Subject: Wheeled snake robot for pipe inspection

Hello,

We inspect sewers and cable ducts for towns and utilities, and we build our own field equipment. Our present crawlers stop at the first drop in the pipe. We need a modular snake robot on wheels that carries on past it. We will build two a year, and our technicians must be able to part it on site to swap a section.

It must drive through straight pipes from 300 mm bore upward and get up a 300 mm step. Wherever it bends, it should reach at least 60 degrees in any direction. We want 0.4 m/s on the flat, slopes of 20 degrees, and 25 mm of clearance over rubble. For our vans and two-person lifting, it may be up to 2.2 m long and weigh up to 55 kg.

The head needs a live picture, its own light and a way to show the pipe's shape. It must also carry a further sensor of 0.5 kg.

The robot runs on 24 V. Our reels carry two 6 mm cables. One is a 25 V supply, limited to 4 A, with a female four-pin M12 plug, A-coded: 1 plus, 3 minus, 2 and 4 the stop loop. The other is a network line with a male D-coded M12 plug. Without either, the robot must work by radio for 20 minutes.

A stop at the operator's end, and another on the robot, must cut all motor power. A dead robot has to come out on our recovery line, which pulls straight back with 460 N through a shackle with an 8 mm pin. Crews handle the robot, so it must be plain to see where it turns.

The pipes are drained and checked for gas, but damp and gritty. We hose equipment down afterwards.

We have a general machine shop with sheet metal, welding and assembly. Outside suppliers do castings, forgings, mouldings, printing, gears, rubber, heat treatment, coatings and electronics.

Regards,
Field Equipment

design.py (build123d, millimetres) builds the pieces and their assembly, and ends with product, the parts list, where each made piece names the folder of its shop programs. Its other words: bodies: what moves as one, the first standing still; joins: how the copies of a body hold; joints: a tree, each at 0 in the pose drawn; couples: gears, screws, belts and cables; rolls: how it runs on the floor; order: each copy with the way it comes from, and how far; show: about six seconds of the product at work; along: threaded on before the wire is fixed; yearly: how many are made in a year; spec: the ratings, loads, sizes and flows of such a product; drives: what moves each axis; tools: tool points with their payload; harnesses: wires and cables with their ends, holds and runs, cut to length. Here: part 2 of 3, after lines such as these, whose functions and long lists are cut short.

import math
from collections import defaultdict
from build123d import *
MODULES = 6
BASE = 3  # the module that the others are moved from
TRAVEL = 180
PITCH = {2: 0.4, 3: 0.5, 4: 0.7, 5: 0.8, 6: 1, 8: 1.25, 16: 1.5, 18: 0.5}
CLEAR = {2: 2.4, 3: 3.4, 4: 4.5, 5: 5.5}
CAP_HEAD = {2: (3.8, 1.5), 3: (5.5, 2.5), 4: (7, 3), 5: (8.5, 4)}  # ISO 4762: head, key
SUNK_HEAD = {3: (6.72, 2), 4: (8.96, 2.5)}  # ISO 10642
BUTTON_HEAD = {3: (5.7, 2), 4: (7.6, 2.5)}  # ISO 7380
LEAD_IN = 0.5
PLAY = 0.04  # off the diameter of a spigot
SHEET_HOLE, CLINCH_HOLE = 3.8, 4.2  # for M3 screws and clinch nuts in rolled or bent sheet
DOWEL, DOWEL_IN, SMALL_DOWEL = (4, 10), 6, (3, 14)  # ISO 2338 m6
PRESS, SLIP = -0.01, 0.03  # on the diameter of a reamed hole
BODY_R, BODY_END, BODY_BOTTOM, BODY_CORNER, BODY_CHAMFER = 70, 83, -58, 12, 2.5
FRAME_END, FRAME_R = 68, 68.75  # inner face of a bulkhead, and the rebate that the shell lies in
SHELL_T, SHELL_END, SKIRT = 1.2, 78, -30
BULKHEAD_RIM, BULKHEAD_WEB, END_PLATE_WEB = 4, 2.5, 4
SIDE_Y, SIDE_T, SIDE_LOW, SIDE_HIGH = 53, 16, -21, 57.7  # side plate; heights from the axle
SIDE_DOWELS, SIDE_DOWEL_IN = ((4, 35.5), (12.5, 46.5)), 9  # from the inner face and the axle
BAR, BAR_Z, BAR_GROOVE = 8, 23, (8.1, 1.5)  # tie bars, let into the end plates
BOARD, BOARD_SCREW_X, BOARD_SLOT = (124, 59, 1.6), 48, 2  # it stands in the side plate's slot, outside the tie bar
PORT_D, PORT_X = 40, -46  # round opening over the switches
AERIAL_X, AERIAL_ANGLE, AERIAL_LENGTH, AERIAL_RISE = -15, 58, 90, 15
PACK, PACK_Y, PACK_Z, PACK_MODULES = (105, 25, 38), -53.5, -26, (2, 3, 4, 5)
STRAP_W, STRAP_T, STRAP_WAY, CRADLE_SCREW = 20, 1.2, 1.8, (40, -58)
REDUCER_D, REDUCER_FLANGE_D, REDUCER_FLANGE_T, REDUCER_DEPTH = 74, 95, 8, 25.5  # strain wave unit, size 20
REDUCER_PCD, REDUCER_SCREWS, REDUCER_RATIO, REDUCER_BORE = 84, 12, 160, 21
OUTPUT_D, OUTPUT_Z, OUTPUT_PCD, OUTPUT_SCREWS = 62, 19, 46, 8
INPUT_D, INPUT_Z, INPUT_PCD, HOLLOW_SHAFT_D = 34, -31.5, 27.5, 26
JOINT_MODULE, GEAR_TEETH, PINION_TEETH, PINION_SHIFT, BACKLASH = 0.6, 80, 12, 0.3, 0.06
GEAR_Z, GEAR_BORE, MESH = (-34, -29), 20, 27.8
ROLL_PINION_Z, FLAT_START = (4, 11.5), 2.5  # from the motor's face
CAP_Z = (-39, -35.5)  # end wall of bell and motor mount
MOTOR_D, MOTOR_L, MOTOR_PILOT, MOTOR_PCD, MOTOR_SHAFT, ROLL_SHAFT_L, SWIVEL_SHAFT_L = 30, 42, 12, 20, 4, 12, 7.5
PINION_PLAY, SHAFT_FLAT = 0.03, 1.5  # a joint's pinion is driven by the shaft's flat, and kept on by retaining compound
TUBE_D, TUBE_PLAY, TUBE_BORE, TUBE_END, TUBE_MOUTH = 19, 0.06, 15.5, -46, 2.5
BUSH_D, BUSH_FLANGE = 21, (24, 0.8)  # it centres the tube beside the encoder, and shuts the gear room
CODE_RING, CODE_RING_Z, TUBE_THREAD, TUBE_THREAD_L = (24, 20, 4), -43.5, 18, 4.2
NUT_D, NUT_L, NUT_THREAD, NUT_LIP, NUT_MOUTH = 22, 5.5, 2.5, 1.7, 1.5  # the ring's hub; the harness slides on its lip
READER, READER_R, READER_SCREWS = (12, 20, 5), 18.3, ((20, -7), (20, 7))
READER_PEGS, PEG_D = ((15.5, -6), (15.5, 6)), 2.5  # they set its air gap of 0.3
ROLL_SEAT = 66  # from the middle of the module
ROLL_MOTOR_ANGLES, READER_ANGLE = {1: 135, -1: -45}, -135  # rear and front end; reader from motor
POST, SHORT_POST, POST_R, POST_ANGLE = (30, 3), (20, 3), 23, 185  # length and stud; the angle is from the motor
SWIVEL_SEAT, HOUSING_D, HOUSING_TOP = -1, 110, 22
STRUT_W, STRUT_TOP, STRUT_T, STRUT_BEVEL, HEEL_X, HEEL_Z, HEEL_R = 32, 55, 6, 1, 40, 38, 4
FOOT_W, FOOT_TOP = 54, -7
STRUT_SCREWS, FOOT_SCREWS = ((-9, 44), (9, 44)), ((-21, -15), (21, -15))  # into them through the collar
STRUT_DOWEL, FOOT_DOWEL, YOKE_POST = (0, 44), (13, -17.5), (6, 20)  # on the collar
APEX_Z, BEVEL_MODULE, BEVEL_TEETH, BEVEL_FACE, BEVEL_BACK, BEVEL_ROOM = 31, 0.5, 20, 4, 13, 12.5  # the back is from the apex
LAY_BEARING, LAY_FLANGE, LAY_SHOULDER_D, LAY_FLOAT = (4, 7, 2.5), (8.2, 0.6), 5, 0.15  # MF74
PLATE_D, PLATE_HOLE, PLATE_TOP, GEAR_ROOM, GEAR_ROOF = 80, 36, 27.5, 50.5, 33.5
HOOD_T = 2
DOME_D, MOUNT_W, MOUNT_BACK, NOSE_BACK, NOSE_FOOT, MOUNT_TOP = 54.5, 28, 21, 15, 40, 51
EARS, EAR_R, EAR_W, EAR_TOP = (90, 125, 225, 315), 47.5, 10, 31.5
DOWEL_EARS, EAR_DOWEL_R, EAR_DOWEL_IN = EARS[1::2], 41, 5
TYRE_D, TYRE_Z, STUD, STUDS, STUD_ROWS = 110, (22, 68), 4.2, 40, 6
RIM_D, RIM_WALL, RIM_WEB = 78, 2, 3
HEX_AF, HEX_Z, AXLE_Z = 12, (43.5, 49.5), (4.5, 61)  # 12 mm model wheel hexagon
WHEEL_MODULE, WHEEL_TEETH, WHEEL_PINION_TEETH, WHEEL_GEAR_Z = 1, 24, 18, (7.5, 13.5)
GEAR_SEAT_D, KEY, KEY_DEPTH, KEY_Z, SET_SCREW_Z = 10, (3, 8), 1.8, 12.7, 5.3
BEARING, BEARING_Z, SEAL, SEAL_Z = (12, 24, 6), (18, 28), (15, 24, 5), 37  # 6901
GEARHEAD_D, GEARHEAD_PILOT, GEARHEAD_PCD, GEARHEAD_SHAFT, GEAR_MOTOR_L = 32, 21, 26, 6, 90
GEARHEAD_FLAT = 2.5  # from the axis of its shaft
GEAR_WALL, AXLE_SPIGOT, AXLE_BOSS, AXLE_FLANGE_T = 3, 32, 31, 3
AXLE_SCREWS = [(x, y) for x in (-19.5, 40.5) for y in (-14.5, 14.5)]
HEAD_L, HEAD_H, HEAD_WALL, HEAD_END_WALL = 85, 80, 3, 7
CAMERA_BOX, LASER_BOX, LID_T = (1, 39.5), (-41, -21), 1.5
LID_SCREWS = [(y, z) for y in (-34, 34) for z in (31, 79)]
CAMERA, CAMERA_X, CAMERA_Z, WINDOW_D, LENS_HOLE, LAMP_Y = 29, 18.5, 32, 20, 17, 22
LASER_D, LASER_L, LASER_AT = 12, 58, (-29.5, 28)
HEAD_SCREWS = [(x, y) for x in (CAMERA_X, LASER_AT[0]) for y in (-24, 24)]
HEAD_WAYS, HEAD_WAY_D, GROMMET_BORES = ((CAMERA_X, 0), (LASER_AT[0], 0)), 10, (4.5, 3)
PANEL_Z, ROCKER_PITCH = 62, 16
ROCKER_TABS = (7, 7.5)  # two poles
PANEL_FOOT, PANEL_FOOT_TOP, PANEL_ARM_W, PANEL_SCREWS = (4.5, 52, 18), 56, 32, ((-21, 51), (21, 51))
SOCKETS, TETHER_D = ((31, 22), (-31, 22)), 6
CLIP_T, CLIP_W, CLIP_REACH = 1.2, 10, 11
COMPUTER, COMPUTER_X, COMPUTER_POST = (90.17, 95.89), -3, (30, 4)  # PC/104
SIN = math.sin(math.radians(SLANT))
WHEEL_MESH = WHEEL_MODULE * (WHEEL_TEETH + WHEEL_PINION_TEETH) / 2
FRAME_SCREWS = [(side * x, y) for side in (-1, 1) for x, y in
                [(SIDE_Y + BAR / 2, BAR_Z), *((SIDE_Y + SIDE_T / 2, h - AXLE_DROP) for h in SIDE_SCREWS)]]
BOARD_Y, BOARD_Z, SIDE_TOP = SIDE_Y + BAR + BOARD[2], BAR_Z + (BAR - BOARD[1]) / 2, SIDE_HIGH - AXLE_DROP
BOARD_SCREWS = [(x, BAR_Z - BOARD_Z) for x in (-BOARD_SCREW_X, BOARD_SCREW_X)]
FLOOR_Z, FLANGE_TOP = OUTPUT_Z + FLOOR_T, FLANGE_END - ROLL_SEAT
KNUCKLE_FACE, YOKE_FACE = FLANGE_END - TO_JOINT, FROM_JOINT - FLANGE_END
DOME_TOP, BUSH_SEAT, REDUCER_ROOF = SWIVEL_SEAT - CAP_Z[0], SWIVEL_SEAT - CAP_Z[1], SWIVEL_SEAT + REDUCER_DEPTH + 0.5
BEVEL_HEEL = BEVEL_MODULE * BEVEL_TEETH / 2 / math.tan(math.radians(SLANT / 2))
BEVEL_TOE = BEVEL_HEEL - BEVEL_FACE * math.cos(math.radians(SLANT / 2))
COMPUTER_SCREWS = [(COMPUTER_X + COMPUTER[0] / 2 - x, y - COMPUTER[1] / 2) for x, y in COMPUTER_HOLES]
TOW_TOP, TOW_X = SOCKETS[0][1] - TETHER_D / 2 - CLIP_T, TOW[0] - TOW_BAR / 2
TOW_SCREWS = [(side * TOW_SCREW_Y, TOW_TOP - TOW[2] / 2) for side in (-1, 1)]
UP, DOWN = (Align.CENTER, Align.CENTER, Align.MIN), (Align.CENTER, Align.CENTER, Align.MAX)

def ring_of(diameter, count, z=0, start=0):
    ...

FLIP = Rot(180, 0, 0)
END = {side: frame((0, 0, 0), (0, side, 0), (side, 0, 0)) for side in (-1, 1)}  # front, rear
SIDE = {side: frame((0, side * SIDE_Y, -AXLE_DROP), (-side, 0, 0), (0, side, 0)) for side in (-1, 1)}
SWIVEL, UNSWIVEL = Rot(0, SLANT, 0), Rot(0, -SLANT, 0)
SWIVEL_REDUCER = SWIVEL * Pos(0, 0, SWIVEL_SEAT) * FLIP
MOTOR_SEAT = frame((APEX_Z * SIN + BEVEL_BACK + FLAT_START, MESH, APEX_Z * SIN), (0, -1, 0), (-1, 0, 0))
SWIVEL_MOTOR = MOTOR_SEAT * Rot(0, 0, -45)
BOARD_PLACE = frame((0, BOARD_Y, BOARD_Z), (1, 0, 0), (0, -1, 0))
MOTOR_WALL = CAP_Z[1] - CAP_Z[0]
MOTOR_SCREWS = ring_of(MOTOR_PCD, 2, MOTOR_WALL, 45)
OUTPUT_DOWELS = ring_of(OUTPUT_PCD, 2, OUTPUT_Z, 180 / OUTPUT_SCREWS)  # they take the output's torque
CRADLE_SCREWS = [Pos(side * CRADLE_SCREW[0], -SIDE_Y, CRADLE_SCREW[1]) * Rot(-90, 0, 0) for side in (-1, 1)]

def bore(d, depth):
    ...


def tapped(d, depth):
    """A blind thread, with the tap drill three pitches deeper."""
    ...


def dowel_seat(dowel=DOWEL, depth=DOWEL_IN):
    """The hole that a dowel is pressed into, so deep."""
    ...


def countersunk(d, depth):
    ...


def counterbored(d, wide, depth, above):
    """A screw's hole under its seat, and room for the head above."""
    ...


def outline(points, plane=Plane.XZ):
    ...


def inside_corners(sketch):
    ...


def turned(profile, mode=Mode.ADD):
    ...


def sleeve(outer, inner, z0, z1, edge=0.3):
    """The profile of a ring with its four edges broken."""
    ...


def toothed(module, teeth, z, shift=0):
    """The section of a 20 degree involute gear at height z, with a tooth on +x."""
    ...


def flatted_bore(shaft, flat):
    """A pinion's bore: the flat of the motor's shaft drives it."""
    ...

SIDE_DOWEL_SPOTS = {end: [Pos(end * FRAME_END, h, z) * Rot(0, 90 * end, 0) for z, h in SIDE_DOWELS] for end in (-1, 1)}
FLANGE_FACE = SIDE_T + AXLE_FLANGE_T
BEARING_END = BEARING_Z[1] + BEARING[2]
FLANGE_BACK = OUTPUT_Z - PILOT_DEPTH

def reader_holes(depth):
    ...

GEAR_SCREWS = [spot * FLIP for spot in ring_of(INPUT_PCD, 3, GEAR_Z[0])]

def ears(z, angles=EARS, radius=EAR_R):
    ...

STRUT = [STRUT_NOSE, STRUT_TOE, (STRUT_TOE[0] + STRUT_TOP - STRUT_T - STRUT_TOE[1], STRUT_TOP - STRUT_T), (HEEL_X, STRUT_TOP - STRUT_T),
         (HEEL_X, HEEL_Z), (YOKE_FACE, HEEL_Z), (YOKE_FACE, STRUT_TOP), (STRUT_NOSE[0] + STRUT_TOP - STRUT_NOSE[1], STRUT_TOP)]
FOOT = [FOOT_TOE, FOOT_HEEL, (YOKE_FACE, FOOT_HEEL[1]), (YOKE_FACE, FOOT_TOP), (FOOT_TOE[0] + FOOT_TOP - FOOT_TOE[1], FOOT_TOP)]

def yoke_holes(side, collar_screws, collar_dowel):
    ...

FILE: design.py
def make_strut():
    with BuildPart() as strut:
        extrude(outline(STRUT), STRUT_W / 2, both=True)
        under = STRUT_TOP - STRUT_T
        fillet(strut.edges().filter_by(Axis.Y).filter_by_position(Axis.Z, under - 0.1, under + 0.1), 6.5)
        fillet(strut.edges().filter_by(Axis.Y).sort_by_distance((HEEL_X, 0, HEEL_Z))[0], HEEL_R)  # the harness slides under the heel
        with Locations(*[Pos(0, side * STRUT_W / 2, STRUT_TOP) * Rot(45, 0, 0) for side in (-1, 1)]):  # bevelled long edges
            Box(4 * YOKE_FACE, STRUT_BEVEL / SIN, STRUT_BEVEL / SIN, mode=Mode.SUBTRACT)
        yoke_holes(-1, STRUT_SCREWS, STRUT_DOWEL)
    return strut.part


def make_foot():
    with BuildPart() as foot:
        extrude(outline(FOOT), FOOT_W / 2, both=True)
        yoke_holes(1, FOOT_SCREWS, FOOT_DOWEL)
    return foot.part


def boss_section(back):
    """The motor mount's boss seen along the swivel axis."""
    with BuildSketch() as section:
        with Locations((0, MESH)):
            Circle(MOUNT_W / 2)
            Rectangle(back, MOUNT_W, align=(Align.MIN, Align.CENTER))
    return section.sketch


def case_section(diameter, arms=EARS):
    """A level of the swivel's gear case: a disc, the boss and the arms to its screws."""
    boss = boss_section(MOUNT_BACK)
    with BuildSketch() as section:
        add(boss)
        fillet(section.vertices().sort_by_distance((MOUNT_BACK, EAR_R))[0], 3.5)
        Circle(diameter / 2)
        for spot in ears(0, arms, EAR_R / 2):
            with Locations(spot):
                SlotCenterToCenter(EAR_R, EAR_W)
        fillet(inside_corners(section), 3.2)
    return section.sketch


def ear_holes(top, depth):
    with Locations(*ears(top)):
        bore(CLEAR[3], depth)
    with Locations(*ears(top, DOWEL_EARS, EAR_DOWEL_R)):
        bore(SMALL_DOWEL[0] + SLIP, depth)


def make_gear_guard():
    """The floor of the swivel's gear case, with the lower bearing of the pinion shaft."""
    plan = case_section(PLATE_D)
    with BuildPart() as guard:
        extrude(Pos(0, 0, HOUSING_TOP) * plan, PLATE_TOP - HOUSING_TOP)
        Cylinder(REDUCER_D / 2 + 0.25, REDUCER_ROOF, align=UP, mode=Mode.SUBTRACT)
        Cylinder(PLATE_HOLE / 2, PLATE_TOP, align=UP, mode=Mode.SUBTRACT)
        with Locations((0, MESH, PLATE_TOP)):
            bore(LAY_BEARING[1] + PRESS, LAY_BEARING[2])
            bore(LAY_FLANGE[0] + 0.3, LAY_FLANGE[1])
        ear_holes(PLATE_TOP, PLATE_TOP - HOUSING_TOP)
    return guard.part


def motor_room():
    """What is milled off the mount down to the motor's seat."""
    r = MOTOR_D / 2 + 0.2
    with BuildSketch(Plane(UNSWIVEL * MOTOR_SEAT)) as room:
        with Locations((r - MOTOR_D, MOTOR_D - r)):
            RectangleRounded(2 * MOTOR_D, 2 * MOTOR_D, r)
    return room.sketch


def make_motor_mount():
    """The lid of the gear case: it holds motor, pinion shaft and encoder."""
    sole, dome, nose, room = case_section(DOME_D), case_section(DOME_D, ()), boss_section(NOSE_BACK), motor_room()
    flange_seat = APEX_Z + BEVEL_BACK + LAY_FLANGE[1]
    with BuildPart() as mount:
        for section, low, high in ((sole, PLATE_TOP, EAR_TOP), (dome, EAR_TOP, DOME_TOP), (nose, DOME_TOP, NOSE_FOOT)):
            extrude(Pos(0, 0, low) * section, high - low)
        extrude(Pos(0, 0, NOSE_FOOT) * nose, (MOUNT_TOP - NOSE_FOOT) / SIN, dir=(SIN, 0, SIN))  # in line with the motor
        extrude(room, -MOTOR_L, mode=Mode.SUBTRACT)
        for d, top in ((GEAR_ROOM, GEAR_ROOF), (BUSH_FLANGE[0] + 1, BUSH_SEAT), (BUSH_D, DOME_TOP)):
            Cylinder(d / 2, top, align=UP, mode=Mode.SUBTRACT)
        with Locations((0, MESH)):
            Cylinder(BEVEL_ROOM / 2, flange_seat, align=UP, mode=Mode.SUBTRACT)
            Cylinder(LAY_BEARING[1] / 2 - 0.1, flange_seat + LAY_BEARING[2], align=UP, mode=Mode.SUBTRACT)
            Cylinder(LAY_BEARING[1] / 2, flange_seat + LAY_BEARING[2] - 0.5, align=UP, mode=Mode.SUBTRACT)  # reamed
        with Locations(UNSWIVEL * SWIVEL_MOTOR):
            Cylinder(MOTOR_PILOT / 2, BEVEL_BACK + FLAT_START, align=UP, mode=Mode.SUBTRACT)
            with Locations(*MOTOR_SCREWS):
                counterbored(3, 6, MOTOR_WALL, MOTOR_D)
        with Locations(Pos(0, 0, DOME_TOP) * Rot(0, 0, -90)):
            reader_holes(DOME_TOP - GEAR_ROOF)
        ear_holes(EAR_TOP, EAR_TOP - PLATE_TOP)
    return mount.part


def make_encoder_hood():  # it keeps grit off the swivel's magnetic ring; the gap round the nut is packed with grease
    room = CODE_RING[0] / 2 + 0.4
    with BuildPart() as hood:
        with BuildSketch():
            Circle(room + HOOD_T)
            Rectangle(READER_R + READER[0] / 2, READER[1] + 2 * HOOD_T, align=(Align.MIN, Align.CENTER))
            with Locations((0.25 - MESH, 0)):  # flat beside the mount's boss
                Rectangle(MOUNT_W, MOUNT_W, mode=Mode.SUBTRACT)
            Circle(NUT_D / 2 + 0.3, mode=Mode.SUBTRACT)
            with Locations(*READER_SCREWS):
                Circle(CLEAR[2] / 2, mode=Mode.SUBTRACT)
            SlotCenterPoint((2 * READER_R, 0), (READER_R, 0), 6, mode=Mode.SUBTRACT)  # for the reader's lead
        extrude(amount=READER[2] + HOOD_T)
        with BuildSketch():
            Circle(room)
            Rectangle(2 * READER_R, READER[1] + 0.4, align=(Align.MIN, Align.CENTER))
        extrude(amount=READER[2], mode=Mode.SUBTRACT)
    return hood.part


# ======== Head ========

CAMERA_SCREWS = [Pos(CAMERA_BOX[0], y, CAMERA_Z + 15) * Rot(0, -90, 0) for y in (-10, 10)]


def head_box(span, open_side, pads):
    """A box of the head, hollowed from one side; z = 0 is the nose plate."""
    face = span[open_side > 0]
    with BuildPart() as box:
        with Locations((sum(span) / 2, 0)):
            Box(span[1] - span[0], HEAD_H, HEAD_L, align=UP)
        fillet(box.edges().filter_by(Axis.X).group_by(Axis.Z)[-1], 2)
        with BuildSketch(Plane.YZ.offset(face)) as room:
            with Locations((0, HEAD_L / 2)):
                Rectangle(HEAD_H - 2 * (10 if pads else HEAD_WALL), HEAD_L - 2 * HEAD_END_WALL)
            fillet(room.vertices(), 6.5 if pads else 3.5)
        extrude(amount=-open_side * (span[1] - span[0] - HEAD_WALL), mode=Mode.SUBTRACT)
        for spots, d in ((HEAD_SCREWS, 4), (HEAD_WAYS, HEAD_WAY_D)):
            with Locations(*[Pos(x, y) * FLIP for x, y in spots if span[0] < x < span[1]]):
                bore(d, HEAD_END_WALL + 2)
    return box.part


def make_camera_box():
    blank = head_box(CAMERA_BOX, 1, pads=True)
    with BuildPart() as box:
        add(blank)
        with Locations((CAMERA_X, 0, HEAD_L)):
            bore(WINDOW_D, 2)
            bore(LENS_HOLE, HEAD_END_WALL)
            with Locations((0, -LAMP_Y), (0, LAMP_Y)):
                bore(8, HEAD_END_WALL + 2)
        with Locations(*[Pos(CAMERA_BOX[1], y, z) * Rot(0, 90, 0) for y, z in LID_SCREWS]):
            tapped(3, 7.5)
        with Locations(*CAMERA_SCREWS):
            countersunk(3, HEAD_WALL)
    return box.part


def make_camera_lid():
    with BuildPart() as lid:
        with BuildSketch() as flat:
            Rectangle(HEAD_H, HEAD_L, align=(Align.CENTER, Align.MIN))
            fillet(flat.vertices(), 2)
            with Locations(*LID_SCREWS):
                Circle(CLEAR[3] / 2, mode=Mode.SUBTRACT)
            with Locations((0, 19)):  # service slot
                SlotOverall(14, 5, rotation=90, mode=Mode.SUBTRACT)
        extrude(amount=LID_T)
    return lid.part


def make_laser_box():
    blank = head_box(LASER_BOX, 1, pads=False)
    with BuildPart() as box:
        add(blank)
        with Locations((*LASER_AT, HEAD_L)):
            bore(LASER_D, HEAD_END_WALL + 2)
        with Locations(Pos(LASER_AT[0], HEAD_H / 2, HEAD_L - 4) * Rot(-90, 0, 0)):  # for its set screw
            bore(3, HEAD_H / 2 - LASER_AT[1])
    return box.part


def make_switch_panel():
    wall, under, rim, tip = END_PLATE_WEB - BODY_END, PANEL_Z - 2, 1 - FRAME_END, PORT_X + 13
    root = wall + PANEL_FOOT[0]
    arm = [(root, PANEL_FOOT_TOP - PANEL_FOOT[2]), (PORT_X - ROCKER_PITCH, under - 10), (tip, under - 5), (tip, under),
           (rim, under), (rim, PANEL_FOOT_TOP), (root, PANEL_FOOT_TOP)]
    with BuildPart() as panel:
        with Locations((PORT_X, 0, under)):
            Cylinder(PORT_D / 2 + 1.5, 12, align=UP)
        with Locations((wall, 0, PANEL_FOOT_TOP)):  # foot on the nose plate, and the arm from it
            Box(*PANEL_FOOT, align=(Align.MIN, Align.CENTER, Align.MAX))
        extrude(outline(arm), PANEL_ARM_W / 2, both=True)
        with Locations((PORT_X, 0, under)):  # room for the switches and their catches
            Box(2 * ROCKER_PITCH, 22, PANEL_Z, align=DOWN, mode=Mode.SUBTRACT)
        Cylinder(FRAME_R - 0.3, 3 * BODY_END, rotation=(0, 90, 0), mode=Mode.INTERSECT)
        with Locations((PORT_X, 0, PANEL_Z)):
            Cylinder(PORT_D / 2, 12, align=UP, mode=Mode.SUBTRACT)
            with GridLocations(ROCKER_PITCH, 0, 2, 1):
                Box(13, 19.2, 2, align=DOWN, mode=Mode.SUBTRACT)  # cut-out of a 21 x 15 rocker
        with Locations(*[END[-1] * Pos(x, y, -wall) for x, y in PANEL_SCREWS]):
            bore(CLEAR[3], PANEL_FOOT[0])
    return panel.part


# ======== Bought parts ========

def screw(d, length, head, key):
    """A screw from its head's profile, which starts on the shank."""
    top = head[-1][1]
    with BuildPart() as part:
        turned([(0, -length), (0.38 * d, -length), (d / 2, 0.12 * d - length), *head, (0, top)])
        with BuildSketch(Plane.XY.offset(top)):
            RegularPolygon(key / 2, 6, major_radius=False)
        extrude(amount=-0.55 * key, mode=Mode.SUBTRACT)
    return part.part


def make_cap_screw(d, length):
    head, key = CAP_HEAD[d]
    return screw(d, length, [(d / 2, 0), (head / 2, 0), (head / 2, d)], key)


def make_sunk_screw(d, length):
    head, key = SUNK_HEAD[d]
    return screw(d, length, [(d / 2, (d - head) / 2), (head / 2, 0)], key)


def make_button_screw(d, length):
    head, key = BUTTON_HEAD[d]
    return screw(d, length, [(d / 2, 0), (head / 2, 0), (0.46 * head, 0.22 * d), (0.22 * head, 0.55 * d)], key)


def make_set_screw(d, length):
    return screw(d, length, [(d / 2, 0)], d / 2)


def make_clinch_nut():
    with BuildPart() as nut:
        turned([(1.5, -0.9), (CLINCH_HOLE / 2, -0.9), (CLINCH_HOLE / 2, 0), (3.15, 0), (3.15, 1.5), (1.5, 1.5)])
    return nut.part


def make_dowel(d, length):
    with BuildPart() as pin:
        Cylinder(d / 2, length, align=UP)
        chamfer(pin.edges().filter_by(GeomType.CIRCLE), d / 10)
    return pin.part


def make_ring(outer, inner, height):
    with BuildPart() as ring:
        Cylinder(outer / 2, height, align=UP)
        if inner:
            Hole(inner / 2)
    return ring.part


def make_wheel_nut():
    with BuildPart() as nut:
        with BuildSketch():
            RegularPolygon(5, 6, major_radius=False)
        extrude(amount=5.2)
        Cylinder(4.5, 7, align=UP)
        Hole(3)
    return nut.part


def make_standoff(length, stud):
    with BuildPart() as post:
        with BuildSketch():
            RegularPolygon(2.75, 6, major_radius=False)
        extrude(amount=length)
        Cylinder(1.5, stud, align=DOWN)
        with Locations((0, 0, length)):
            bore(3, 8)
    return post.part


def make_circlip(outer, inner, thick, lug_r, gap):
    with BuildPart() as clip:
        with BuildSketch():
            Circle(outer / 2)
            Circle(inner / 2, mode=Mode.SUBTRACT)
            with Locations((-gap / 2 - 1.4, -lug_r), (gap / 2 + 1.4, -lug_r)):
                Circle(1.6)
                Circle(0.75, mode=Mode.SUBTRACT)
            Rectangle(gap, outer, align=(Align.CENTER, Align.MAX), mode=Mode.SUBTRACT)
        extrude(amount=thick)
    return clip.part


def make_key():
    with BuildPart() as key:
        with BuildSketch(Plane.YZ):
            SlotOverall(KEY[1], KEY[0], rotation=90)
        extrude(amount=KEY[0])
    return key.part


def make_lip_seal():
    lip, outer, wide = SEAL[0] / 2, SEAL[1] / 2, SEAL[2]
    with BuildPart() as seal:
        turned([(outer, 0), (outer, wide), (lip + 0.8, wide), (lip, 1.5), (lip + 1.2, 0.8), (lip + 1.8, wide - 1.2), (outer - 1.2, wide - 1.2), (outer - 1.2, 0)])
    return seal.part


def tyre_section(inset):
    low, high = TYRE_Z
    with BuildSketch(Plane.XZ) as section:
        with Locations((RIM_D / 2, (low + high) / 2)):
            Rectangle((TYRE_D - RIM_D) / 2 - 2 - inset, high - low - 2 * inset, align=(Align.MIN, Align.CENTER))
        fillet(section.vertices().group_by(Axis.X)[-1], 8 - inset)
    return section.sketch


def make_tyre():
    outside, inside, step = tyre_section(0), tyre_section(3), 7
    with BuildPart() as tyre:
        revolve(outside, Axis.Z)
        revolve(inside, Axis.Z, mode=Mode.SUBTRACT)
        with Locations((0, 0, TYRE_Z[1])):  # bead, under the rim's lip
            bore(RIM_D + 4, 1.5)
        studs = []
        for row in range(STUD_ROWS):
            off = row - (STUD_ROWS - 1) / 2
            shoulder = row in (0, STUD_ROWS - 1)
            spots = ring_of(TYRE_D - 1.6 * shoulder, STUDS, sum(TYRE_Z) / 2 + off * step, row % 2 * 180 / STUDS)
            studs += [spot * Rot(0, 90 - math.copysign(20, off) * shoulder, 0) for spot in spots]
        with Locations(*studs):
            Box(STUD, STUD, 3, align=DOWN)
    return tyre.part


def make_wheel_motor():
    r, pilot, shaft = GEARHEAD_D / 2, (GEARHEAD_PILOT - PLAY) / 2, GEARHEAD_SHAFT / 2 + 0.1
    with BuildPart() as motor:  # gearhead, motor and encoder
        turned([(0, -7), (shaft, -7), (shaft, 2), (pilot, 2), (pilot, 0), (r, 0), (r, -36), (r - 1, -36), (r - 1, -81), (r - 3, -81),
                (r - 3, -GEAR_MOTOR_L), (0, -GEAR_MOTOR_L)])
        with Locations(*ring_of(GEARHEAD_PCD, 4, start=45)):
            bore(3, 6)
    return motor.part


def make_wheel_motor_shaft():
    with BuildPart() as shaft:
        with Locations((0, 0, -7)):
            Cylinder(GEARHEAD_SHAFT / 2 - 0.01, 21, align=UP)
        with Locations((GEARHEAD_FLAT + GEARHEAD_SHAFT / 2, 0, 2)):
            Box(GEARHEAD_SHAFT, GEARHEAD_SHAFT, 12, align=UP, mode=Mode.SUBTRACT)
    return shaft.part


def make_joint_motor():
    r, pilot, shaft = MOTOR_D / 2, (MOTOR_PILOT - PLAY) / 2, MOTOR_SHAFT / 2 + 0.05
    with BuildPart() as motor:
        turned([(0, -10), (shaft, -10), (shaft, 1.5), (pilot, 1.5), (pilot, 0), (r - 0.4, 0), (r, -0.4), (r, 1 - MOTOR_L), (r - 1, -MOTOR_L), (0, -MOTOR_L)])
        with Locations(*ring_of(MOTOR_PCD, 4, start=45)):
            bore(3, 5.5)
    return motor.part


def make_joint_motor_shaft(length):
    with BuildPart() as shaft:
        with Locations((0, 0, -10)):
            Cylinder(MOTOR_SHAFT / 2, 10 + length, align=UP)
        chamfer(shaft.edges().group_by(Axis.Z)[-1], 0.3)
        with Locations((SHAFT_FLAT + MOTOR_SHAFT / 2, 0, FLAT_START)):
            Box(MOTOR_SHAFT, MOTOR_SHAFT, length, align=UP, mode=Mode.SUBTRACT)
    return shaft.part


def make_bevel_gear():
    """Its cone's apex is the origin."""
    sections = [toothed(BEVEL_MODULE * z / BEVEL_HEEL, BEVEL_TEETH, z) for z in (BEVEL_TOE, BEVEL_HEEL)]
    hole = flatted_bore(MOTOR_SHAFT, SHAFT_FLAT)
    with BuildPart() as gear:
        loft(sections, ruled=True)
        with Locations((0, 0, BEVEL_HEEL)):
            Cylinder(LAY_SHOULDER_D / 2, BEVEL_BACK - BEVEL_HEEL, align=UP)
        extrude(hole, BEVEL_BACK, mode=Mode.SUBTRACT)
    return gear.part


def make_flanged_ring():
    with BuildPart() as ring:
        Cylinder(LAY_BEARING[1] / 2, LAY_BEARING[2], align=UP)
        Cylinder(LAY_FLANGE[0] / 2, LAY_FLANGE[1], align=UP)
        Hole(2.8)
    return ring.part


def make_reducer_housing():
    r, flange, top, hole, room = REDUCER_D / 2 - 0.01, REDUCER_FLANGE_D / 2, OUTPUT_Z - 1, HOLLOW_SHAFT_D / 2 + 0.45, OUTPUT_D / 2 + 0.45
    with BuildPart() as case:
        turned([(hole, -REDUCER_DEPTH), (r - 0.8, -REDUCER_DEPTH), (r, 0.8 - REDUCER_DEPTH), (r, 0), (flange, 0), (flange, REDUCER_FLANGE_T),
                (r, REDUCER_FLANGE_T), (r, top - 0.8), (r - 0.8, top), (room, top), (room, 2), (hole, 2)])
        with Locations(*ring_of(REDUCER_PCD, REDUCER_SCREWS, REDUCER_FLANGE_T)):
            bore(3.5, REDUCER_FLANGE_T)
    return case.part


def make_reducer_output():
    with BuildPart() as disc:
        turned(sleeve(OUTPUT_D - 0.02, HOLLOW_SHAFT_D + 0.9, 2.3, OUTPUT_Z))
        with Locations(*ring_of(OUTPUT_PCD, OUTPUT_SCREWS, OUTPUT_Z)):
            bore(4, 6)
        with Locations(*OUTPUT_DOWELS):
            dowel_seat()
    return disc.part


def make_reducer_input():
    hole, shaft, end, neck = REDUCER_BORE / 2, HOLLOW_SHAFT_D / 2, INPUT_D / 2 - 0.01, -REDUCER_DEPTH - 0.4
    with BuildPart() as part:
        turned([(hole, INPUT_Z), (end - LEAD_IN, INPUT_Z), (end, INPUT_Z + LEAD_IN), (end, neck), (shaft, neck), (shaft, OUTPUT_Z - 0.5), (hole, OUTPUT_Z - 0.5)])
        with Locations(*[spot * FLIP for spot in ring_of(INPUT_PCD, 6, INPUT_Z)]):
            bore(3, 4.5)
    return part.part


def make_encoder_reader():
    with BuildPart() as reader:
        with Locations((READER_R, 0)):
            Box(*READER, align=UP)
        with Locations(*READER_SCREWS):
            Hole(CLEAR[2] / 2)
        with Locations(*READER_PEGS):
            Cylinder((PEG_D - SLIP) / 2, 2, align=DOWN)
        chamfer(reader.edges().group_by(Axis.Z)[0], 0.3)
    return reader.part


def make_harness_clip():
    with BuildPart() as clip:
        with BuildSketch(Plane.XZ):
            Rectangle(CLIP_REACH + 5, 2 * CLIP_T, align=Align.MIN)
            with Locations((0, TETHER_D / 2 + CLIP_T)):
                Circle(TETHER_D / 2 + CLIP_T)
                Circle(TETHER_D / 2, mode=Mode.SUBTRACT)
        extrude(amount=CLIP_W / 2, both=True)
        with Locations((CLIP_REACH, 0)):
            Hole(2.2)
    return clip.part


def make_battery_pack():
    with BuildPart() as pack:
        Box(*PACK, align=UP)
        fillet(pack.edges().filter_by(Axis.X), 2)
    return pack.part


def make_battery_strap():
    under = PACK_Z - SIDE_TOP - STRAP_WAY
    with BuildPart() as strap:
        with BuildSketch(Plane.YZ) as loop:
            with Locations((0, (PACK[2] - under) / 2)):
                RectangleRounded(PACK[1] + 2 * STRAP_T, PACK[2] + under + 2 * STRAP_T, STRAP_T)
                Rectangle(PACK[1], PACK[2] + under, mode=Mode.SUBTRACT)
        extrude(loop.sketch, STRAP_W / 2, both=True)
    return strap.part


def make_camera():
    with BuildPart() as camera:
        with Locations((CAMERA_X, 0, CAMERA_Z)):
            Box(CAMERA, CAMERA, 30, align=UP)
            Cylinder(7.5, HEAD_L - CAMERA_Z - HEAD_END_WALL - 0.5, align=UP)
        with Locations(*[spot * Pos(0, 0, -HEAD_WALL) for spot in CAMERA_SCREWS]):
            bore(3, 6)
    return camera.part


def make_lamp():
    with BuildPart() as lamp:
        turned([(0, -11), (4, -11), (4, 0), (5, 0), (5, 1), (3, 2), (0, 2)])
    return lamp.part


def make_grommet(hole):
    r, length = HEAD_WAY_D / 2, END_PLATE_WEB + HEAD_END_WALL
    with BuildPart() as grommet:
        turned([(r - 1, -1), (r + 1, -1), (r + 1, 0), (r, 0), (r, length), (r + 1, length), (r + 1, length + 1), (hole / 2, length + 1),
                (hole / 2, length - 1), (r - 1, length - 2)])
    return grommet.part


def make_rocker_switch():
    with BuildPart() as switch:
        Box(21, 15, 2, align=UP)
        Box(19, 12.7, 11, align=DOWN)
        extrude(outline([(-8.3, 2), (8.3, 2), (8.3, 5), (0, 3.2), (-8.3, 3)]), 5, both=True)
        with Locations((0, 0, -11)), GridLocations(*ROCKER_TABS, 2, 2):
            Box(0.8, 4.8, 6, align=DOWN)
    return switch.part


def make_tail_socket(pins):
    """IEC 61076-2-101: the half with the pins has the outer M12 thread."""
    with BuildPart() as socket:
        with BuildSketch():
            RegularPolygon(9.5, 6, major_radius=False)
        extrude(amount=4)
        Cylinder(8, 10, align=DOWN)
        with Locations((0, 0, 4)):
            Cylinder(6, 9, align=UP if pins else DOWN, mode=Mode.ADD if pins else Mode.SUBTRACT)
    return socket.part


def make_tail_plug(pins):
    tip = -4.5 if pins else 13.5
    with BuildPart() as plug:
        turned([(0, tip), (6, tip), (6, 4), (7.5, 4), (7.5, 15), (6.5, 15), (7, 17), (7, 30), (4.2, 42), (0, 42)])
    return plug.part


def make_computer():
    with BuildPart() as computer:
        with Locations((COMPUTER_X, 0)):
            Box(*COMPUTER, 1.6, align=DOWN)
            with Locations((-8, 0, -1.6)):  # heat sink
                Box(50, 50, 4, align=DOWN)
                with GridLocations(6, 0, 9, 1):
                    Box(2, 50, 14, align=DOWN)
            with Locations((0, -36, -1.6)):  # stack connector
                Box(66, 10, 11, align=DOWN)
            with Locations((28, 8, -1.6)):  # headers for supply, CAN and network
                Box(8, 56, 6, align=DOWN)
        with Locations(*COMPUTER_SCREWS):
            Hole(1.6)
    return computer.part


def make_aerial_socket():
    seat = -SHELL_T - 0.15  # its flange lies across the shell's curve
    with BuildPart() as socket:
        turned([(0, -8), (2, -8), (2, -3.2), (4.5, -3.2), (4.5, seat), (3.175, seat), (3.175, 9), (0, 9)])
    return socket.part


def make_aerial_nut():
    with BuildPart() as nut:
        with BuildSketch():
            RegularPolygon(4, 6, major_radius=False)
            Circle(3.175, mode=Mode.SUBTRACT)
        extrude(amount=2)
    return nut.part


def make_aerial():
    with BuildPart() as aerial:
        turned([(3.175, 3), (4.8, 3), (4.8, 22), (3.8, 23), (0, 23), (0, 9), (3.175, 9)])
        with Locations(Pos(0, 0, 17.5) * Rot(0, 90, 0)):
            Cone(4.2, 3.2, AERIAL_LENGTH, align=UP)
    return aerial.part


# ======== Pieces ========

def made(folder, material="aluminium 6061-T6", finish="aluminium"):
    return {"folder": folder, "material": material, "finish": finish}


def unit(name, material, finish, grams, **more):
    return {"bought": name, "material": material, "finish": finish, "grams": grams, **more}


def at(place, x=0, y=0, z=0):
    return [round(v, 4) for v in (place * Pos(x, y, z)).position]


def way(place, x=0, y=0, z=0):
    return [round(v, 7) for v in (place * Pos(x, y, z)).position - place.position]


def threads(spots, d, depth, male=False, pitch=None):
    return [{"male": male, "d": d, "pitch": pitch or PITCH[d], "from": at(spot), "to": at(spot, z=-depth)} for spot in spots]


def standoff(length, stud):
    foot = threads([Pos()], 3, stud, male=True)
    return unit(f"nickel-plated spacer bolt M3, {length} long, stud {stud}", "brass", "nickel", length / 5, threads=foot + threads([Pos(0, 0, length)], 3, 8))


# a high-torque version with two dowel holes in its output is assumed, and drawn with the sizes of the standard 40 N m unit
REDUCER_NAME = "strain wave reducer, high-torque hollow unit 20, 160 to 1, 52 N m, 120 N m peak, bore 21"
JOINT_MOTOR_NAME = "brushless motor 30 x 42, 24 V, 50 W, 0.07 N m, 0.03 N m per A, 6700 rpm, Hall sensors"
WHEEL_MOTOR_NAME = "planetary gear motor 32 mm, 24 V, 20 W, 51 to 1, 120 rpm, 1 N m, encoder"
SWIVEL_MOTOR_NAME = f"{JOINT_MOTOR_NAME}, shaft {SWIVEL_SHAFT_L} long"
ENCODER_NAME = "magnetic encoder ring and potted reader 24, bore 20, absolute 16 bit with stored turn count, SSI, 5 V, IP67"
LAY_BEARING_NAME = "flanged ball bearing MF74ZZ 4 x 7 x 2.5, radial play MC5"  # it keeps some play on the pressed journal
SHEET, STRONG, PALE, DARK, HEAD_GREY = "aluminium 5052-H32", "aluminium 7075-T6", "aluminium", "#2b3a2c anodised aluminium", "#8f9db3 anodised aluminium"

PIECES = {
    "Bulkhead": made("bulkhead"),
    "Nose plate": made("nose_plate"),
    "Tail plate": made("tail_plate"),
    "Tow plate": made("tow_plate"),
    "Side plate": made("side_plate"),
    "Tie bar": made("tie_bar"),
    "Belly plate": made("belly_plate", SHEET),
    "Shell": made("shell", SHEET),
    "Head shell": made("head_shell", SHEET),
    "Hatch shell": made("hatch_shell", SHEET),
    "Tail shell": made("tail_shell", SHEET),
    "Hatch": made("hatch", SHEET),
    "Controller board": made("controller_board", "FR4", "green"),
    "Battery cradle": made("battery_cradle", "PA12", "black plastic"),
    "Axle housing": made("axle_housing"),
    "Bearing spacer": made("bearing_spacer"),
    "Axle": made("axle", "stainless steel 303", "stainless steel"),
    "Axle gear": made("axle_gear", "steel C45", "blackened steel"),
    "Wheel pinion": made("wheel_pinion", "steel C45", "blackened steel"),
    "Rim": made("rim", "PA12", "black plastic"),
    "Orange ring": made("orange_ring", finish="#e8761e anodised aluminium"),
    "Roll flange": made("roll_flange", finish=PALE),
    "Motor bell": made("motor_bell"),
    "Guide tube": made("guide_tube") | {"threads": threads([Pos(0, 0, TUBE_END) * FLIP], TUBE_THREAD, TUBE_THREAD_L, male=True)},
    "Tube bush": made("tube_bush", "acetal (POM)", "black plastic"),
    "Ring nut": made("ring_nut", "acetal (POM)", "black plastic") | {"threads": threads([FLIP], TUBE_THREAD, NUT_THREAD)},

    "Input gear": made("input_gear", "alloy steel 42CrMo4", "blackened steel"),
    "Roll pinion": made("roll_pinion", "alloy steel 42CrMo4", "blackened steel"),
    "Swivel pinion": made("swivel_pinion", "alloy steel 42CrMo4", "blackened steel"),
    "Knuckle": made("knuckle", STRONG, DARK),
    "Knuckle collar": made("knuckle_collar", finish=DARK),
    "Yoke collar": made("yoke_collar", finish=DARK),
    "Swivel housing": made("swivel_housing", finish=PALE),
    "Strut": made("strut", STRONG, PALE),
    "Foot": made("foot", STRONG, DARK),
    "Motor mount": made("motor_mount", finish=PALE),
    "Gear guard": made("gear_guard", finish=DARK),
    "Encoder hood": made("encoder_hood", "PA12", "black plastic"),
    "Camera box": made("camera_box", finish=HEAD_GREY),
    "Camera lid": made("camera_lid", SHEET, HEAD_GREY),
    "Laser box": made("laser_box", finish=HEAD_GREY),
    "Switch panel": made("switch_panel", "PA12", "black plastic"),
    "Reducer housing": unit(REDUCER_NAME, "alloy steel", "grey steel", 938),
    "Reducer output": unit(REDUCER_NAME, "bearing steel", "bright steel", 276, threads=threads(ring_of(OUTPUT_PCD, OUTPUT_SCREWS, OUTPUT_Z), 4, 6)),
    "Reducer input": unit(REDUCER_NAME, "alloy steel", "bright steel", 120, threads=threads([s * FLIP for s in ring_of(INPUT_PCD, 6, INPUT_Z)], 3, 4.5)),
    "Joint motor": unit(JOINT_MOTOR_NAME, "steel", "aluminium", 148, threads=threads(ring_of(MOTOR_PCD, 4, start=45), 3, 5.5)),
    "Joint motor shaft": unit(JOINT_MOTOR_NAME, "steel", "bright steel", 2),
    "Swivel motor": unit(SWIVEL_MOTOR_NAME, "steel", "aluminium", 148, threads=threads(ring_of(MOTOR_PCD, 4, start=45), 3, 5.5)),
    "Swivel motor shaft": unit(SWIVEL_MOTOR_NAME, "steel", "bright steel", 2),
    "Bevel gear": unit("hardened mitre gear for shafts at 45 degrees, module 0.5, 20 teeth, D-bore 4", "case-hardening steel 16MnCr5", "bright steel", 1.4),
    "Pinion bearing outer ring": unit(LAY_BEARING_NAME, "bearing steel", "bright steel", 0.25),
    "Pinion bearing inner ring": unit(LAY_BEARING_NAME, "bearing steel", "bright steel", 0.15),
    "Wheel motor": unit(WHEEL_MOTOR_NAME, "steel", "grey steel", 276, threads=threads(ring_of(GEARHEAD_PCD, 4, start=45), 3, 6)),
    "Wheel motor shaft": unit(WHEEL_MOTOR_NAME, "steel", "bright steel", 4),
    "Encoder ring": unit(ENCODER_NAME, "stainless steel 430", "black", 5),
    "Encoder reader": unit(ENCODER_NAME, "PBT-GF30", "green plastic", 2),
    "Bearing outer ring": {"bought": "BEARING 6901"},
    "Bearing inner ring": {"bought": "BEARING 6901"},
    "Lip seal": unit("radial shaft seal 15 x 24 x 5, NBR", "rubber NBR", "black rubber", 3),
    "Bore circlip": unit("bore circlip DIN 472 24 x 1.2, groove 25.2 x 1.3", "spring steel", "blackened spring steel", 1.4, flexible=True),
    "Shaft circlip": unit("shaft circlip DIN 471 10 x 1, groove 9.6 x 1.1", "spring steel", "blackened spring steel", 0.4, flexible=True),
    "Key": unit("parallel key DIN6885 A 3 x 3 x 8, steel C45", "steel C45", "bright steel", 0.5),
    "Tyre": unit("studded model truck tyre 110 x 46 with foam insert", "rubber NR", "black rubber", 80),
    "Wheel nut": {"bought": "ISO7040 M6", "finish": "blackened steel"},
    "Tie post": standoff(*POST),
    "Short tie post": standoff(*SHORT_POST),
    "Computer post": standoff(*COMPUTER_POST),
    "Harness clip": unit("rubber-lined steel P-clip 6 mm, 10 wide, M4", "steel", "black rubber", 3),
    **{piece: unit(f"rubber sealing grommet for a 10 mm hole, lip bore {hole}, wall 11", "rubber EPDM", "black rubber", 0.7)
       for piece, hole in zip(("Grommet", "Laser grommet"), GROMMET_BORES)},
    "Battery pack": unit("lithium-polymer pack 6S 22.2 V 1.4 Ah 25C with 20 A protection and balancing board, switch input and thermistor",
                         "lithium polymer", "black plastic", 210),
    "Battery strap": unit("hook-and-loop strap 20 x 200", "nylon webbing", "black cloth", 2, flexible=True),
    "Camera": unit("analogue HD camera 29 x 29 x 30 with M12 lens, balanced output, potted leads, IP67, 24 V 3 W", "aluminium", "black paint", 55,
                   threads=threads([s * Pos(0, 0, -HEAD_WALL) for s in CAMERA_SCREWS], 3, 6)),
    "Camera window": unit("glass window 20 x 2", "glass", "clear", 1.6),
    "Lamp": unit("white LED panel lamp M8, 24 V 0.5 W", "brass", "chrome", 4, threads=threads([Pos()], 8, 11, male=True)),
    "Laser": unit("ring laser module 12 x 58, class 2, potted leads, 24 V 0.5 W", "aluminium", "#e8761e paint", 18),
    "Rocker switch": {"bought": "SWITCH rocker", "finish": "light grey plastic"},
    "Supply socket": unit("circular connector M12, A-coded, male, 4 pins, panel, front mount M16, 4 A", "brass", "nickel", 20,
                          threads=threads([Pos()], 16, 10, male=True) + threads([Pos(0, 0, 13)], 12, 9, male=True, pitch=1)),
    "Supply plug": unit("moulded cable plug M12, A-coded, female, 4 pins, straight, 4 A", "TPU", "light grey plastic", 18,
                        threads=threads([Pos(0, 0, 4) * FLIP], 12, 9.5, pitch=1)),
    "Network socket": unit("circular connector M12, D-coded, female, 4 pins, panel, front mount M16, 4 A", "brass", "nickel", 20,
                           threads=threads([Pos()], 16, 10, male=True) + threads([Pos(0, 0, 4)], 12, 9, pitch=1)),
    "Network plug": unit("moulded cable plug M12, D-coded, male, 4 pins, straight, 4 A", "TPU", "light grey plastic", 18,
                         threads=threads([Pos(0, 0, 4)], 12, 8.5, male=True, pitch=1)),
    "Computer": unit("PC/104 computer with terminated CAN, WLAN, Ethernet, balanced video input and tilt sensor, 24 V 8 W", "FR4", "green plastic", 140),
    "Aerial socket": unit("SMA bulkhead socket", "brass", "gold", 3, threads=threads([Pos(0, 0, 9)], 6.35, 10, male=True, pitch=0.7)),
    "Aerial nut": unit("SMA panel nut 1/4-36", "brass", "gold", 0.5, threads=threads([Pos(0, 0, 2)], 6.35, 2, pitch=0.7)),
    "Aerial": unit("WLAN rod aerial 2.4 GHz, angled SMA", "ABS", "black plastic", 10, threads=threads([Pos(0, 0, 9)], 6.35, 6, pitch=0.7)),
    "Clinch nut": {"bought": "CLINCH M3"},
    "Dowel": {"bought": "ISO2338 4x10"},
    "Small dowel": {"bought": "ISO2338 3x14"},
    "Lid screw": {"bought": "ISO7380 M3x8", "finish": "blackened steel"},
    **{f"Cap screw {size}": {"bought": f"ISO4762 {size}"} for size in ("M2x8", "M2x10", "M3x8", "M3x16", "M3x20", "M4x12", "M4x20", "M5x16")},
    **{f"Sunk screw {size}": {"bought": f"ISO10642 {size}"} for size in ("M3x6", "M3x8", "M4x10", "M4x12")},
    **{f"Button screw {size}": {"bought": f"ISO7380 {size}"} for size in ("M3x6", "M4x10")},
    **{f"Set screw {size}": {"bought": f"ISO4026 {size}"} for size in ("M3x4",)},
}

# ======== Putting it together ========

PLACES, BODIES = defaultdict(list), defaultdict(list, {f"module {BASE}": []})
JOINS, JOINTS, COUPLES, DRIVES, WHEELS, ORDER, HARNESSES = [], [], [], [], [], [], []
FITTED = {}  # what wiring and later steps reach: role -> copy, place


class Bench:
    """A sub-assembly: places copies on their bodies and keeps the steps that put them there."""

    def __init__(self, name):
        self.name, self.steps = name, []

    def step(self, copies, place, side, travel):
        self.steps.append({"put": copies, "from": way(place, *side), "travel": travel} if self.steps else {"put": copies})

    def put(self, piece, body, *places, side=(0, 0, 1), travel=25):
        copies = [copy_of(piece, body, place) for place in places]
        self.step(copies, places[0], side, travel)
        return copies[0]

    def put_unit(self, *parts, side=(0, 0, 1), travel=25):
        copies = [copy_of(*part) for part in parts]
        self.step(copies, parts[0][2], side, travel)
        return copies

    def put_along(self, piece, body, place, *moves, **more):
        copy = copy_of(piece, body, place)
        self.steps.append({"put": [copy], "path": [way(place, *move) for move in moves], **more})
        return copy

    def put_each(self, piece, body, places):
        for place in places:
            self.put(piece, body, place, travel=14)

    def press_dowels(self, into, body, *places, piece="Dowel", depth=DOWEL_IN):
        copies = [copy_of(piece, body, place * Pos(0, 0, -depth)) for place in places]
        self.step(copies, places[0], (0, 0, 1), depth + 2)
        JOINS.extend([copy, into, "press"] for copy in copies)

    def fit(self, other, place, side=(0, 0, 1), travel=40):
        ORDER.append({"group": other.name, "steps": other.steps})
        self.step([f"@{other.name}"], place, side, travel)


BELOW = (0, 0, -1)


def copy_of(piece, body, place):
    PLACES[piece].append(place)
    BODIES[body].append(f"{piece}-{len(PLACES[piece])}")
    return BODIES[body][-1]


def hinge(name, on, moves, place, sense=1, **more):
    JOINTS.append({"name": name, "type": "hinge", "on": on, "moves": moves, "at": at(place), "axis": way(place, z=sense), **more})


def joint_angles(bend, rise=0):
    """Front roll, swivel and rear roll, from straight, that bend a joint sideways and upward and keep both modules upright."""
    side, up = math.radians(bend), math.radians(rise)
    x, y, z = math.cos(side) * math.cos(up), math.sin(side), math.cos(side) * math.sin(up)
    swivel = math.acos(2 * x - 1)
    front = math.degrees(math.atan2(z, y) - math.atan(SIN * math.tan(swivel / 2)))
    yoke = Rot(front, 0, 0) * SWIVEL * Rot(0, 0, math.degrees(swivel)) * UNSWIVEL
    rest = way(yoke.inverse() * Rot(0, -rise, 0) * Rot(0, 0, bend), y=1)
    return front, math.degrees(swivel), math.degrees(math.atan2(rest[2], rest[1]))


def joint_reducer(name, fixed, moving, seat, angle, toward_motor, outward):
    """The reducer of one joint axis, and the place of its gear. outward: its output leads away from the base."""
    bench, gear_body = Bench(f"{name} reducer"), f"{name} input"
    flange, gear_place = seat * Rot(0, 0, angle), seat * Rot(0, 0, toward_motor + 180 / GEAR_TEETH)
    _, output, wave = bench.put_unit(("Reducer housing", fixed, seat), ("Reducer output", moving, flange), ("Reducer input", gear_body, gear_place))
    bench.press_dowels(output, moving, *[flange * spot for spot in OUTPUT_DOWELS])
    hinge(name, *((fixed, moving) if outward else (moving, fixed)), seat, 1 if outward else -1,
          range=[round(-TRAVEL - angle, 1), round(TRAVEL - angle, 1)])
    hinge(gear_body, fixed, gear_body, seat)
    COUPLES.append({"follows": gear_body, "drive": name, "ratio": -REDUCER_RATIO, "between": [wave, output], "unit": True})
    return bench, gear_place


def add_gear(bench, name, place, pinion, pinion_body):
    gear = bench.put("Input gear", f"{name} input", place, side=BELOW, travel=10)
    bench.put("Sunk screw M3x6", f"{name} input", *[place * spot for spot in GEAR_SCREWS], travel=10)
    COUPLES.append({"follows": pinion_body, "drive": f"{name} input", "ratio": -GEAR_TEETH / PINION_TEETH, "between": [pinion, gear]})


def joint_motor(name, piece, body, place, turn, gear, gear_seat=Pos()):
    """The motor of one joint axis, and the gear on its shaft."""
    bench, rotor, meshing = Bench(f"{name} motor"), f"{name} rotor", place * Rot(0, 0, turn)
    case, shaft = bench.put_unit((piece, body, place), (f"{piece} shaft", rotor, meshing))
    small = bench.put(gear, rotor, meshing * gear_seat, side=way(gear_seat, z=1), travel=12)
    JOINS.append([small, shaft, "glue"])  # retaining compound; the teeth run in grease
    FITTED[f"{name} motor"] = case, place
    hinge(rotor, body, rotor, place)
    # 0.07 N m rated and 0.174 N m at the bridge's limit of 5.8 A, through 1067 to 1 at 64 per cent, or 62 with the swivel's bevel pair
    rated, peak = (46, 115) if gear == "Bevel gear" else (47, 118)
    DRIVES.append({"joint": name, "by": [case, shaft], "rated": rated, "peak": peak, "speed": 30, "brake": False})
    return bench, small


def add_encoder(bench, name, fixed, moving, output, reader_side, hooded=False):
    """The ring unscrews with its nut, so the drive comes apart again."""
    hub, seat = Bench(f"{name} ring"), output * Pos(0, 0, CODE_RING_Z)
    nut = hub.put("Ring nut", moving, seat * FLIP)
    JOINS.append([hub.put("Encoder ring", moving, seat, travel=6), nut, "press"])
    bench.fit(hub, seat, BELOW, 8)
    place = reader_side * Pos(0, 0, CAP_Z[0]) * FLIP
    FITTED[f"{name} reader"] = bench.put("Encoder reader", fixed, place, travel=12), place
    if hooded:
        bench.put("Encoder hood", fixed, place)
    bench.put("Cap screw M2x10" if hooded else "Cap screw M2x8", fixed, *[place * Pos(x, y, READER[2] + HOOD_T * hooded) for x, y in READER_SCREWS], travel=10)


def roll_end(name, body, moving, module, end, angle, outward):
    """A bulkhead with its roll drive."""
    seat = module * END[end] * Pos(0, 0, ROLL_SEAT)
    output, bell = seat * Rot(0, 0, angle), seat * Rot(0, 0, ROLL_MOTOR_ANGLES[end])
    motor = bell * Pos(MESH, 0, CAP_Z[0]) * Rot(0, 0, 45)
    reducer, gear_place = joint_reducer(name, body, moving, seat, angle, ROLL_MOTOR_ANGLES[end], outward)
    drive, pinion = joint_motor(name, "Joint motor", body, motor, 135, "Roll pinion")
    add_gear(reducer, name, gear_place, pinion, f"{name} rotor")
    dish, bench = Bench(f"{name} flange"), Bench(f"{name} end")
    flange = dish.put("Roll flange", moving, output)
    ring = dish.put("Orange ring", moving, output * Pos(0, 0, FLANGE_BACK), side=BELOW, travel=12)
    tube = dish.put("Guide tube", moving, output, travel=75)
    cup = bench.put("Motor bell", body, bell)
    JOINS.extend([[ring, flange, "press"], [tube, flange, "press"], [bench.put("Tube bush", body, seat, travel=45), cup, "press"]])
    post = bell * Rot(0, 0, POST_ANGLE) * Pos(POST_R, 0, CAP_Z[0]) * FLIP
    FITTED[f"{name} post"] = bench.put("Tie post", body, post, travel=10), post
    bench.fit(drive, motor, BELOW, 15)
    bench.put("Sunk screw M3x8", body, *[motor * spot for spot in MOTOR_SCREWS], travel=45)
    bench.fit(reducer, seat)
    bench.put("Bulkhead", body, module * END[end])
    bench.put("Cap screw M3x20", body, *[seat * spot for spot in ring_of(REDUCER_PCD, REDUCER_SCREWS, BODY_END - ROLL_SEAT - 3.5)])
    bench.fit(dish, output, travel=70)
    bench.put("Sunk screw M4x10", moving, *[output * spot for spot in ring_of(OUTPUT_PCD, OUTPUT_SCREWS, FLOOR_Z)])
    add_encoder(bench, name, body, moving, output, bell * Rot(0, 0, READER_ANGLE))
    return bench


def wheel_drive(name, body, side):
    """A side plate with its motor, gears and axle."""
    rotor, motor = f"{name} rotor", side * Pos(WHEEL_MESH, 0, 0)
    cartridge, drive, bench = Bench(f"{name} axle"), Bench(f"{name} motor"), Bench(f"{name} drive")
    turning = side * Rot(0, 0, 180 / WHEEL_TEETH)
    axle = cartridge.put("Axle", name, turning)
    for z in reversed(BEARING_Z):
        place = side * Pos(0, 0, z)
        _, inner = cartridge.put_unit(("Bearing outer ring", body, place), ("Bearing inner ring", name, place), side=BELOW, travel=32)
        JOINS.append([inner, axle, "press"])
        if z == BEARING_Z[1]:
            cartridge.put("Bearing spacer", body, side * Pos(0, 0, BEARING_Z[0] + BEARING[2]), side=BELOW)
    housing = cartridge.put("Axle housing", body, side, side=BELOW, travel=40)  # the outer rings slide in, between shoulder and circlip
    cartridge.put("Bore circlip", body, side * Pos(0, 0, BEARING_END), travel=30)
    JOINS.append([cartridge.put("Lip seal", body, side * Pos(0, 0, SEAL_Z)), housing, "press"])
    cartridge.put_along("Key", name, turning * Pos(GEAR_SEAT_D / 2 - KEY_DEPTH, 0, KEY_Z), (2.5, 0, 0), (0, 0, -20))
    gear = cartridge.put("Axle gear", name, turning, side=BELOW, travel=16)
    cartridge.put("Shaft circlip", name, turning * Pos(0, 0, WHEEL_GEAR_Z[0] - 1), side=BELOW, travel=5)
    case, shaft = drive.put_unit(("Wheel motor", body, motor), ("Wheel motor shaft", rotor, motor))
    pinion = drive.put("Wheel pinion", rotor, motor, travel=15)
    drive.put("Set screw M3x4", rotor, motor * Pos(GEARHEAD_FLAT + 4, 0, SET_SCREW_Z) * Rot(0, 90, 0), travel=8)
    plate = bench.put("Side plate", body, side)
    for spots in SIDE_DOWEL_SPOTS.values():
        bench.press_dowels(plate, body, *[side * spot for spot in spots], piece="Small dowel", depth=SIDE_DOWEL_IN)
    bench.fit(drive, motor, BELOW, 16)
    bench.put("Cap screw M3x8", body, *[motor * spot for spot in ring_of(GEARHEAD_PCD, 4, GEAR_WALL, 45)])
    bench.fit(cartridge, side, travel=18)
    bench.put("Sunk screw M3x8", body, *[side * Pos(x, y, FLANGE_FACE) for x, y in AXLE_SCREWS], travel=10)
    FITTED[f"{name} motor"] = case, motor
    hinge(name, body, name, side)
    hinge(rotor, body, rotor, motor)
    COUPLES.append({"follows": rotor, "drive": name, "ratio": -WHEEL_TEETH / WHEEL_PINION_TEETH, "between": [pinion, gear]})
    DRIVES.append({"joint": name, "by": [case, shaft], "rated": 1.2, "peak": 2.5, "speed": 540, "brake": False})
    return bench


def add_wheel(bench, name, side):
    wheel = Bench(f"{name} tyred")
    rim = wheel.put("Rim", name, side * Rot(0, 0, 180 / WHEEL_TEETH))
    tyre = wheel.put("Tyre", name, side, side=BELOW, travel=50)
    JOINS.append([tyre, rim, "glue"])
    WHEELS.append([name, tyre])
    bench.fit(wheel, side, travel=45)
    bench.put("Wheel nut", name, side * Pos(0, 0, HEX_Z[1] + RIM_WEB))


def nose(body, module):
    """The nose plate with the head and the switches."""
    end = module * END[-1]
    head, inside = end * Pos(0, 0, BODY_END), end * Pos(0, 0, BODY_END - END_PLATE_WEB)
    eye, pointer, panel, bench = Bench("camera box"), Bench("laser box"), Bench("switches"), Bench("nose")
    box = eye.put("Camera box", body, head)
    FITTED["camera"] = eye.put("Camera", body, head, side=(1, 0, 0), travel=40), head
    eye.put("Sunk screw M3x8", body, *[head * spot for spot in CAMERA_SCREWS])
    JOINS.append([eye.put("Camera window", body, head * Pos(CAMERA_X, 0, HEAD_L - 2)), box, "glue"])
    for k, y in enumerate((-LAMP_Y, LAMP_Y), 1):
        place = head * Pos(CAMERA_X, y, HEAD_L)
        FITTED[f"lamp {k}"] = eye.put("Lamp", body, place), place
    pointer.put("Laser box", body, head)
    place = head * Pos(*LASER_AT, HEAD_L - LASER_L)
    FITTED["laser"] = pointer.put("Laser", body, place, travel=60), place
    pointer.put("Set screw M3x4", body, head * Pos(LASER_AT[0], LASER_AT[1] + (LASER_D - PLAY) / 2 + 4, HEAD_L - 4) * Rot(-90, 0, 0))
    cup = panel.put("Switch panel", body, module)
    for role, x in (("main switch", -1), ("stop switch", 1)):
        place = module * Pos(PORT_X + x * ROCKER_PITCH / 2, 0, PANEL_Z) * Rot(0, 0, 90)
        FITTED[role] = panel.put("Rocker switch", body, place), place
        JOINS.append([FITTED[role][0], cup, "snap"])
    bench.put("Nose plate", body, end)
    bench.fit(eye, head, travel=10)
    bench.fit(pointer, head, travel=10)
    bench.put("Button screw M4x10", body, *[inside * Pos(x, y) * FLIP for x, y in HEAD_SCREWS])
    for piece, spot in zip(("Grommet", "Laser grommet"), HEAD_WAYS):
        bench.put(piece, body, inside * Pos(spot), side=BELOW)
    bench.fit(panel, head, BELOW)
    bench.put("Cap screw M3x8", body, *[inside * Pos(x, y, -PANEL_FOOT[0]) * FLIP for x, y in PANEL_SCREWS], travel=10)
    return bench


def tail(body, module):
    """The tail plate with its sockets, the tow plate and the computer."""
    end, bench = module * END[1], Bench("tail")
    inside = end * Pos(0, 0, BODY_END - END_PLATE_WEB)
    bench.put("Tail plate", body, end)
    for role, (x, y) in zip(("supply", "network"), SOCKETS):
        place = end * Pos(x, y, BODY_END)
        FITTED[f"{role} socket"] = bench.put(f"{role.title()} socket", body, place), place
    bench.put("Tow plate", body, module * Pos(BODY_END, 0, TOW_TOP), side=(1, 0, 0), travel=10)
    bench.put("Cap screw M4x12", body, *[inside * Pos(x, y) * FLIP for x, y in TOW_SCREWS])
    bench.put("Computer post", body, *[inside * Pos(x, y) * FLIP for x, y in COMPUTER_SCREWS])
    place = inside * Pos(0, 0, -COMPUTER_POST[0])
    FITTED["computer"] = bench.put("Computer", body, place, side=BELOW), place
    bench.put("Button screw M3x6", body, *[place * Pos(x, y, -1.6) * FLIP for x, y in COMPUTER_SCREWS])
    return bench


WHEEL_SIDES = {"left": -1, "right": 1}


def drive_module(k, module):
    body, bench, walls = f"module {k}", Bench(f"module {k}"), {}
    for label, side in WHEEL_SIDES.items():
        walls[side] = wheel_drive(f"{label} wheel {k}", body, module * SIDE[side])
    if k in PACK_MODULES:
        FITTED[f"cradle {k}"] = walls[-1].put("Battery cradle", body, module), module
        walls[-1].put("Cap screw M3x8", body, *[module * spot * Pos(0, 0, 3) for spot in CRADLE_SCREWS])
    front = nose(body, module) if k == 1 else roll_end(f"rear roll {k - 1}", body, f"yoke {k - 1}", module, -1, ANGLES[k - 1][2], k <= BASE)
    rear = tail(body, module) if k == MODULES else roll_end(f"front roll {k}", body, f"knuckle {k}", module, 1, ANGLES[k][0], k >= BASE)
    screws = {end: [module * END[end] * Pos(x, y, BODY_END - 4.5) for x, y in FRAME_SCREWS] for end in (-1, 1)}
    bench.fit(front, module)
    for side in (1, -1):
        bench.fit(walls[side], module, (1, 0, 0), 140)
        bench.put("Tie bar", body, module * Pos(0, side * (SIDE_Y + BAR / 2), BAR_Z), side=(0, side, 0))
    bench.put("Cap screw M4x20", body, *screws[-1], travel=45)
    bench.fit(rear, module, (1, 0, 0), 100)
    bench.put("Cap screw M4x20", body, *screws[1], travel=45)
    board, leaning = module * BOARD_PLACE, {"at": at(module, 0, BOARD_Y, SIDE_TOP), "axis": way(module, -1), "angle": 4}
    FITTED[f"board {k}"] = bench.put_along("Controller board", body, board, (0, BOARD_SLOT, 0), (0, 0, -30), turn=leaning), board
    bench.put("Button screw M3x6", body, *[board * Pos(x, y) * FLIP for x, y in BOARD_SCREWS], travel=10)
    return bench


def swivel_gearing(bench, name, yoke, yoke_frame, gear_place):
    """The closed gear case on a swivel's reducer. The upper bearing clamps the bevel gear on the pinion shaft and takes its thrust."""
    swivel, motor, lay = yoke_frame * SWIVEL, yoke_frame * SWIVEL_MOTOR, f"{name} pinion"
    axis, shaft, mount = swivel * Pos(0, MESH), Bench(lay), Bench(f"{name} mount")

    def bearing(on, place, side):
        return on.put_unit(("Pinion bearing outer ring", yoke, place), ("Pinion bearing inner ring", lay, place), side=side, travel=6)

    pinion = shaft.put("Swivel pinion", lay, axis)
    driven = shaft.put("Bevel gear", lay, axis * Pos(0, 0, APEX_Z), travel=10)
    JOINS.append([bearing(shaft, axis * Pos(0, 0, APEX_Z + BEVEL_BACK), (0, 0, 1))[1], pinion, "press"])
    drive, driving = joint_motor(name, "Swivel motor", yoke, motor, 0, "Bevel gear", Pos(0, 0, FLAT_START + BEVEL_BACK) * FLIP)
    lid = mount.put("Motor mount", yoke, swivel)
    JOINS.append([mount.put("Tube bush", yoke, yoke_frame * SWIVEL_REDUCER), lid, "press"])
    mount.fit(shaft, swivel, BELOW, 25)
    mount.fit(drive, motor, BELOW, 25)
    mount.put("Cap screw M3x8", yoke, *[motor * spot for spot in MOTOR_SCREWS], travel=40)
    floor = bench.put("Gear guard", yoke, swivel)
    JOINS.append([bearing(bench, axis * Pos(0, 0, PLATE_TOP) * FLIP, BELOW)[0], floor, "press"])
    add_gear(bench, name, gear_place, pinion, lay)
    bench.fit(mount, swivel, travel=25)
    bench.put("Cap screw M3x16", yoke, *[swivel * spot for spot in ears(EAR_TOP)])
    hinge(lay, yoke, lay, axis * Pos(0, 0, APEX_Z), -1)
    COUPLES.append({"follows": f"{name} rotor", "drive": lay, "ratio": -1, "between": [driving, driven]})
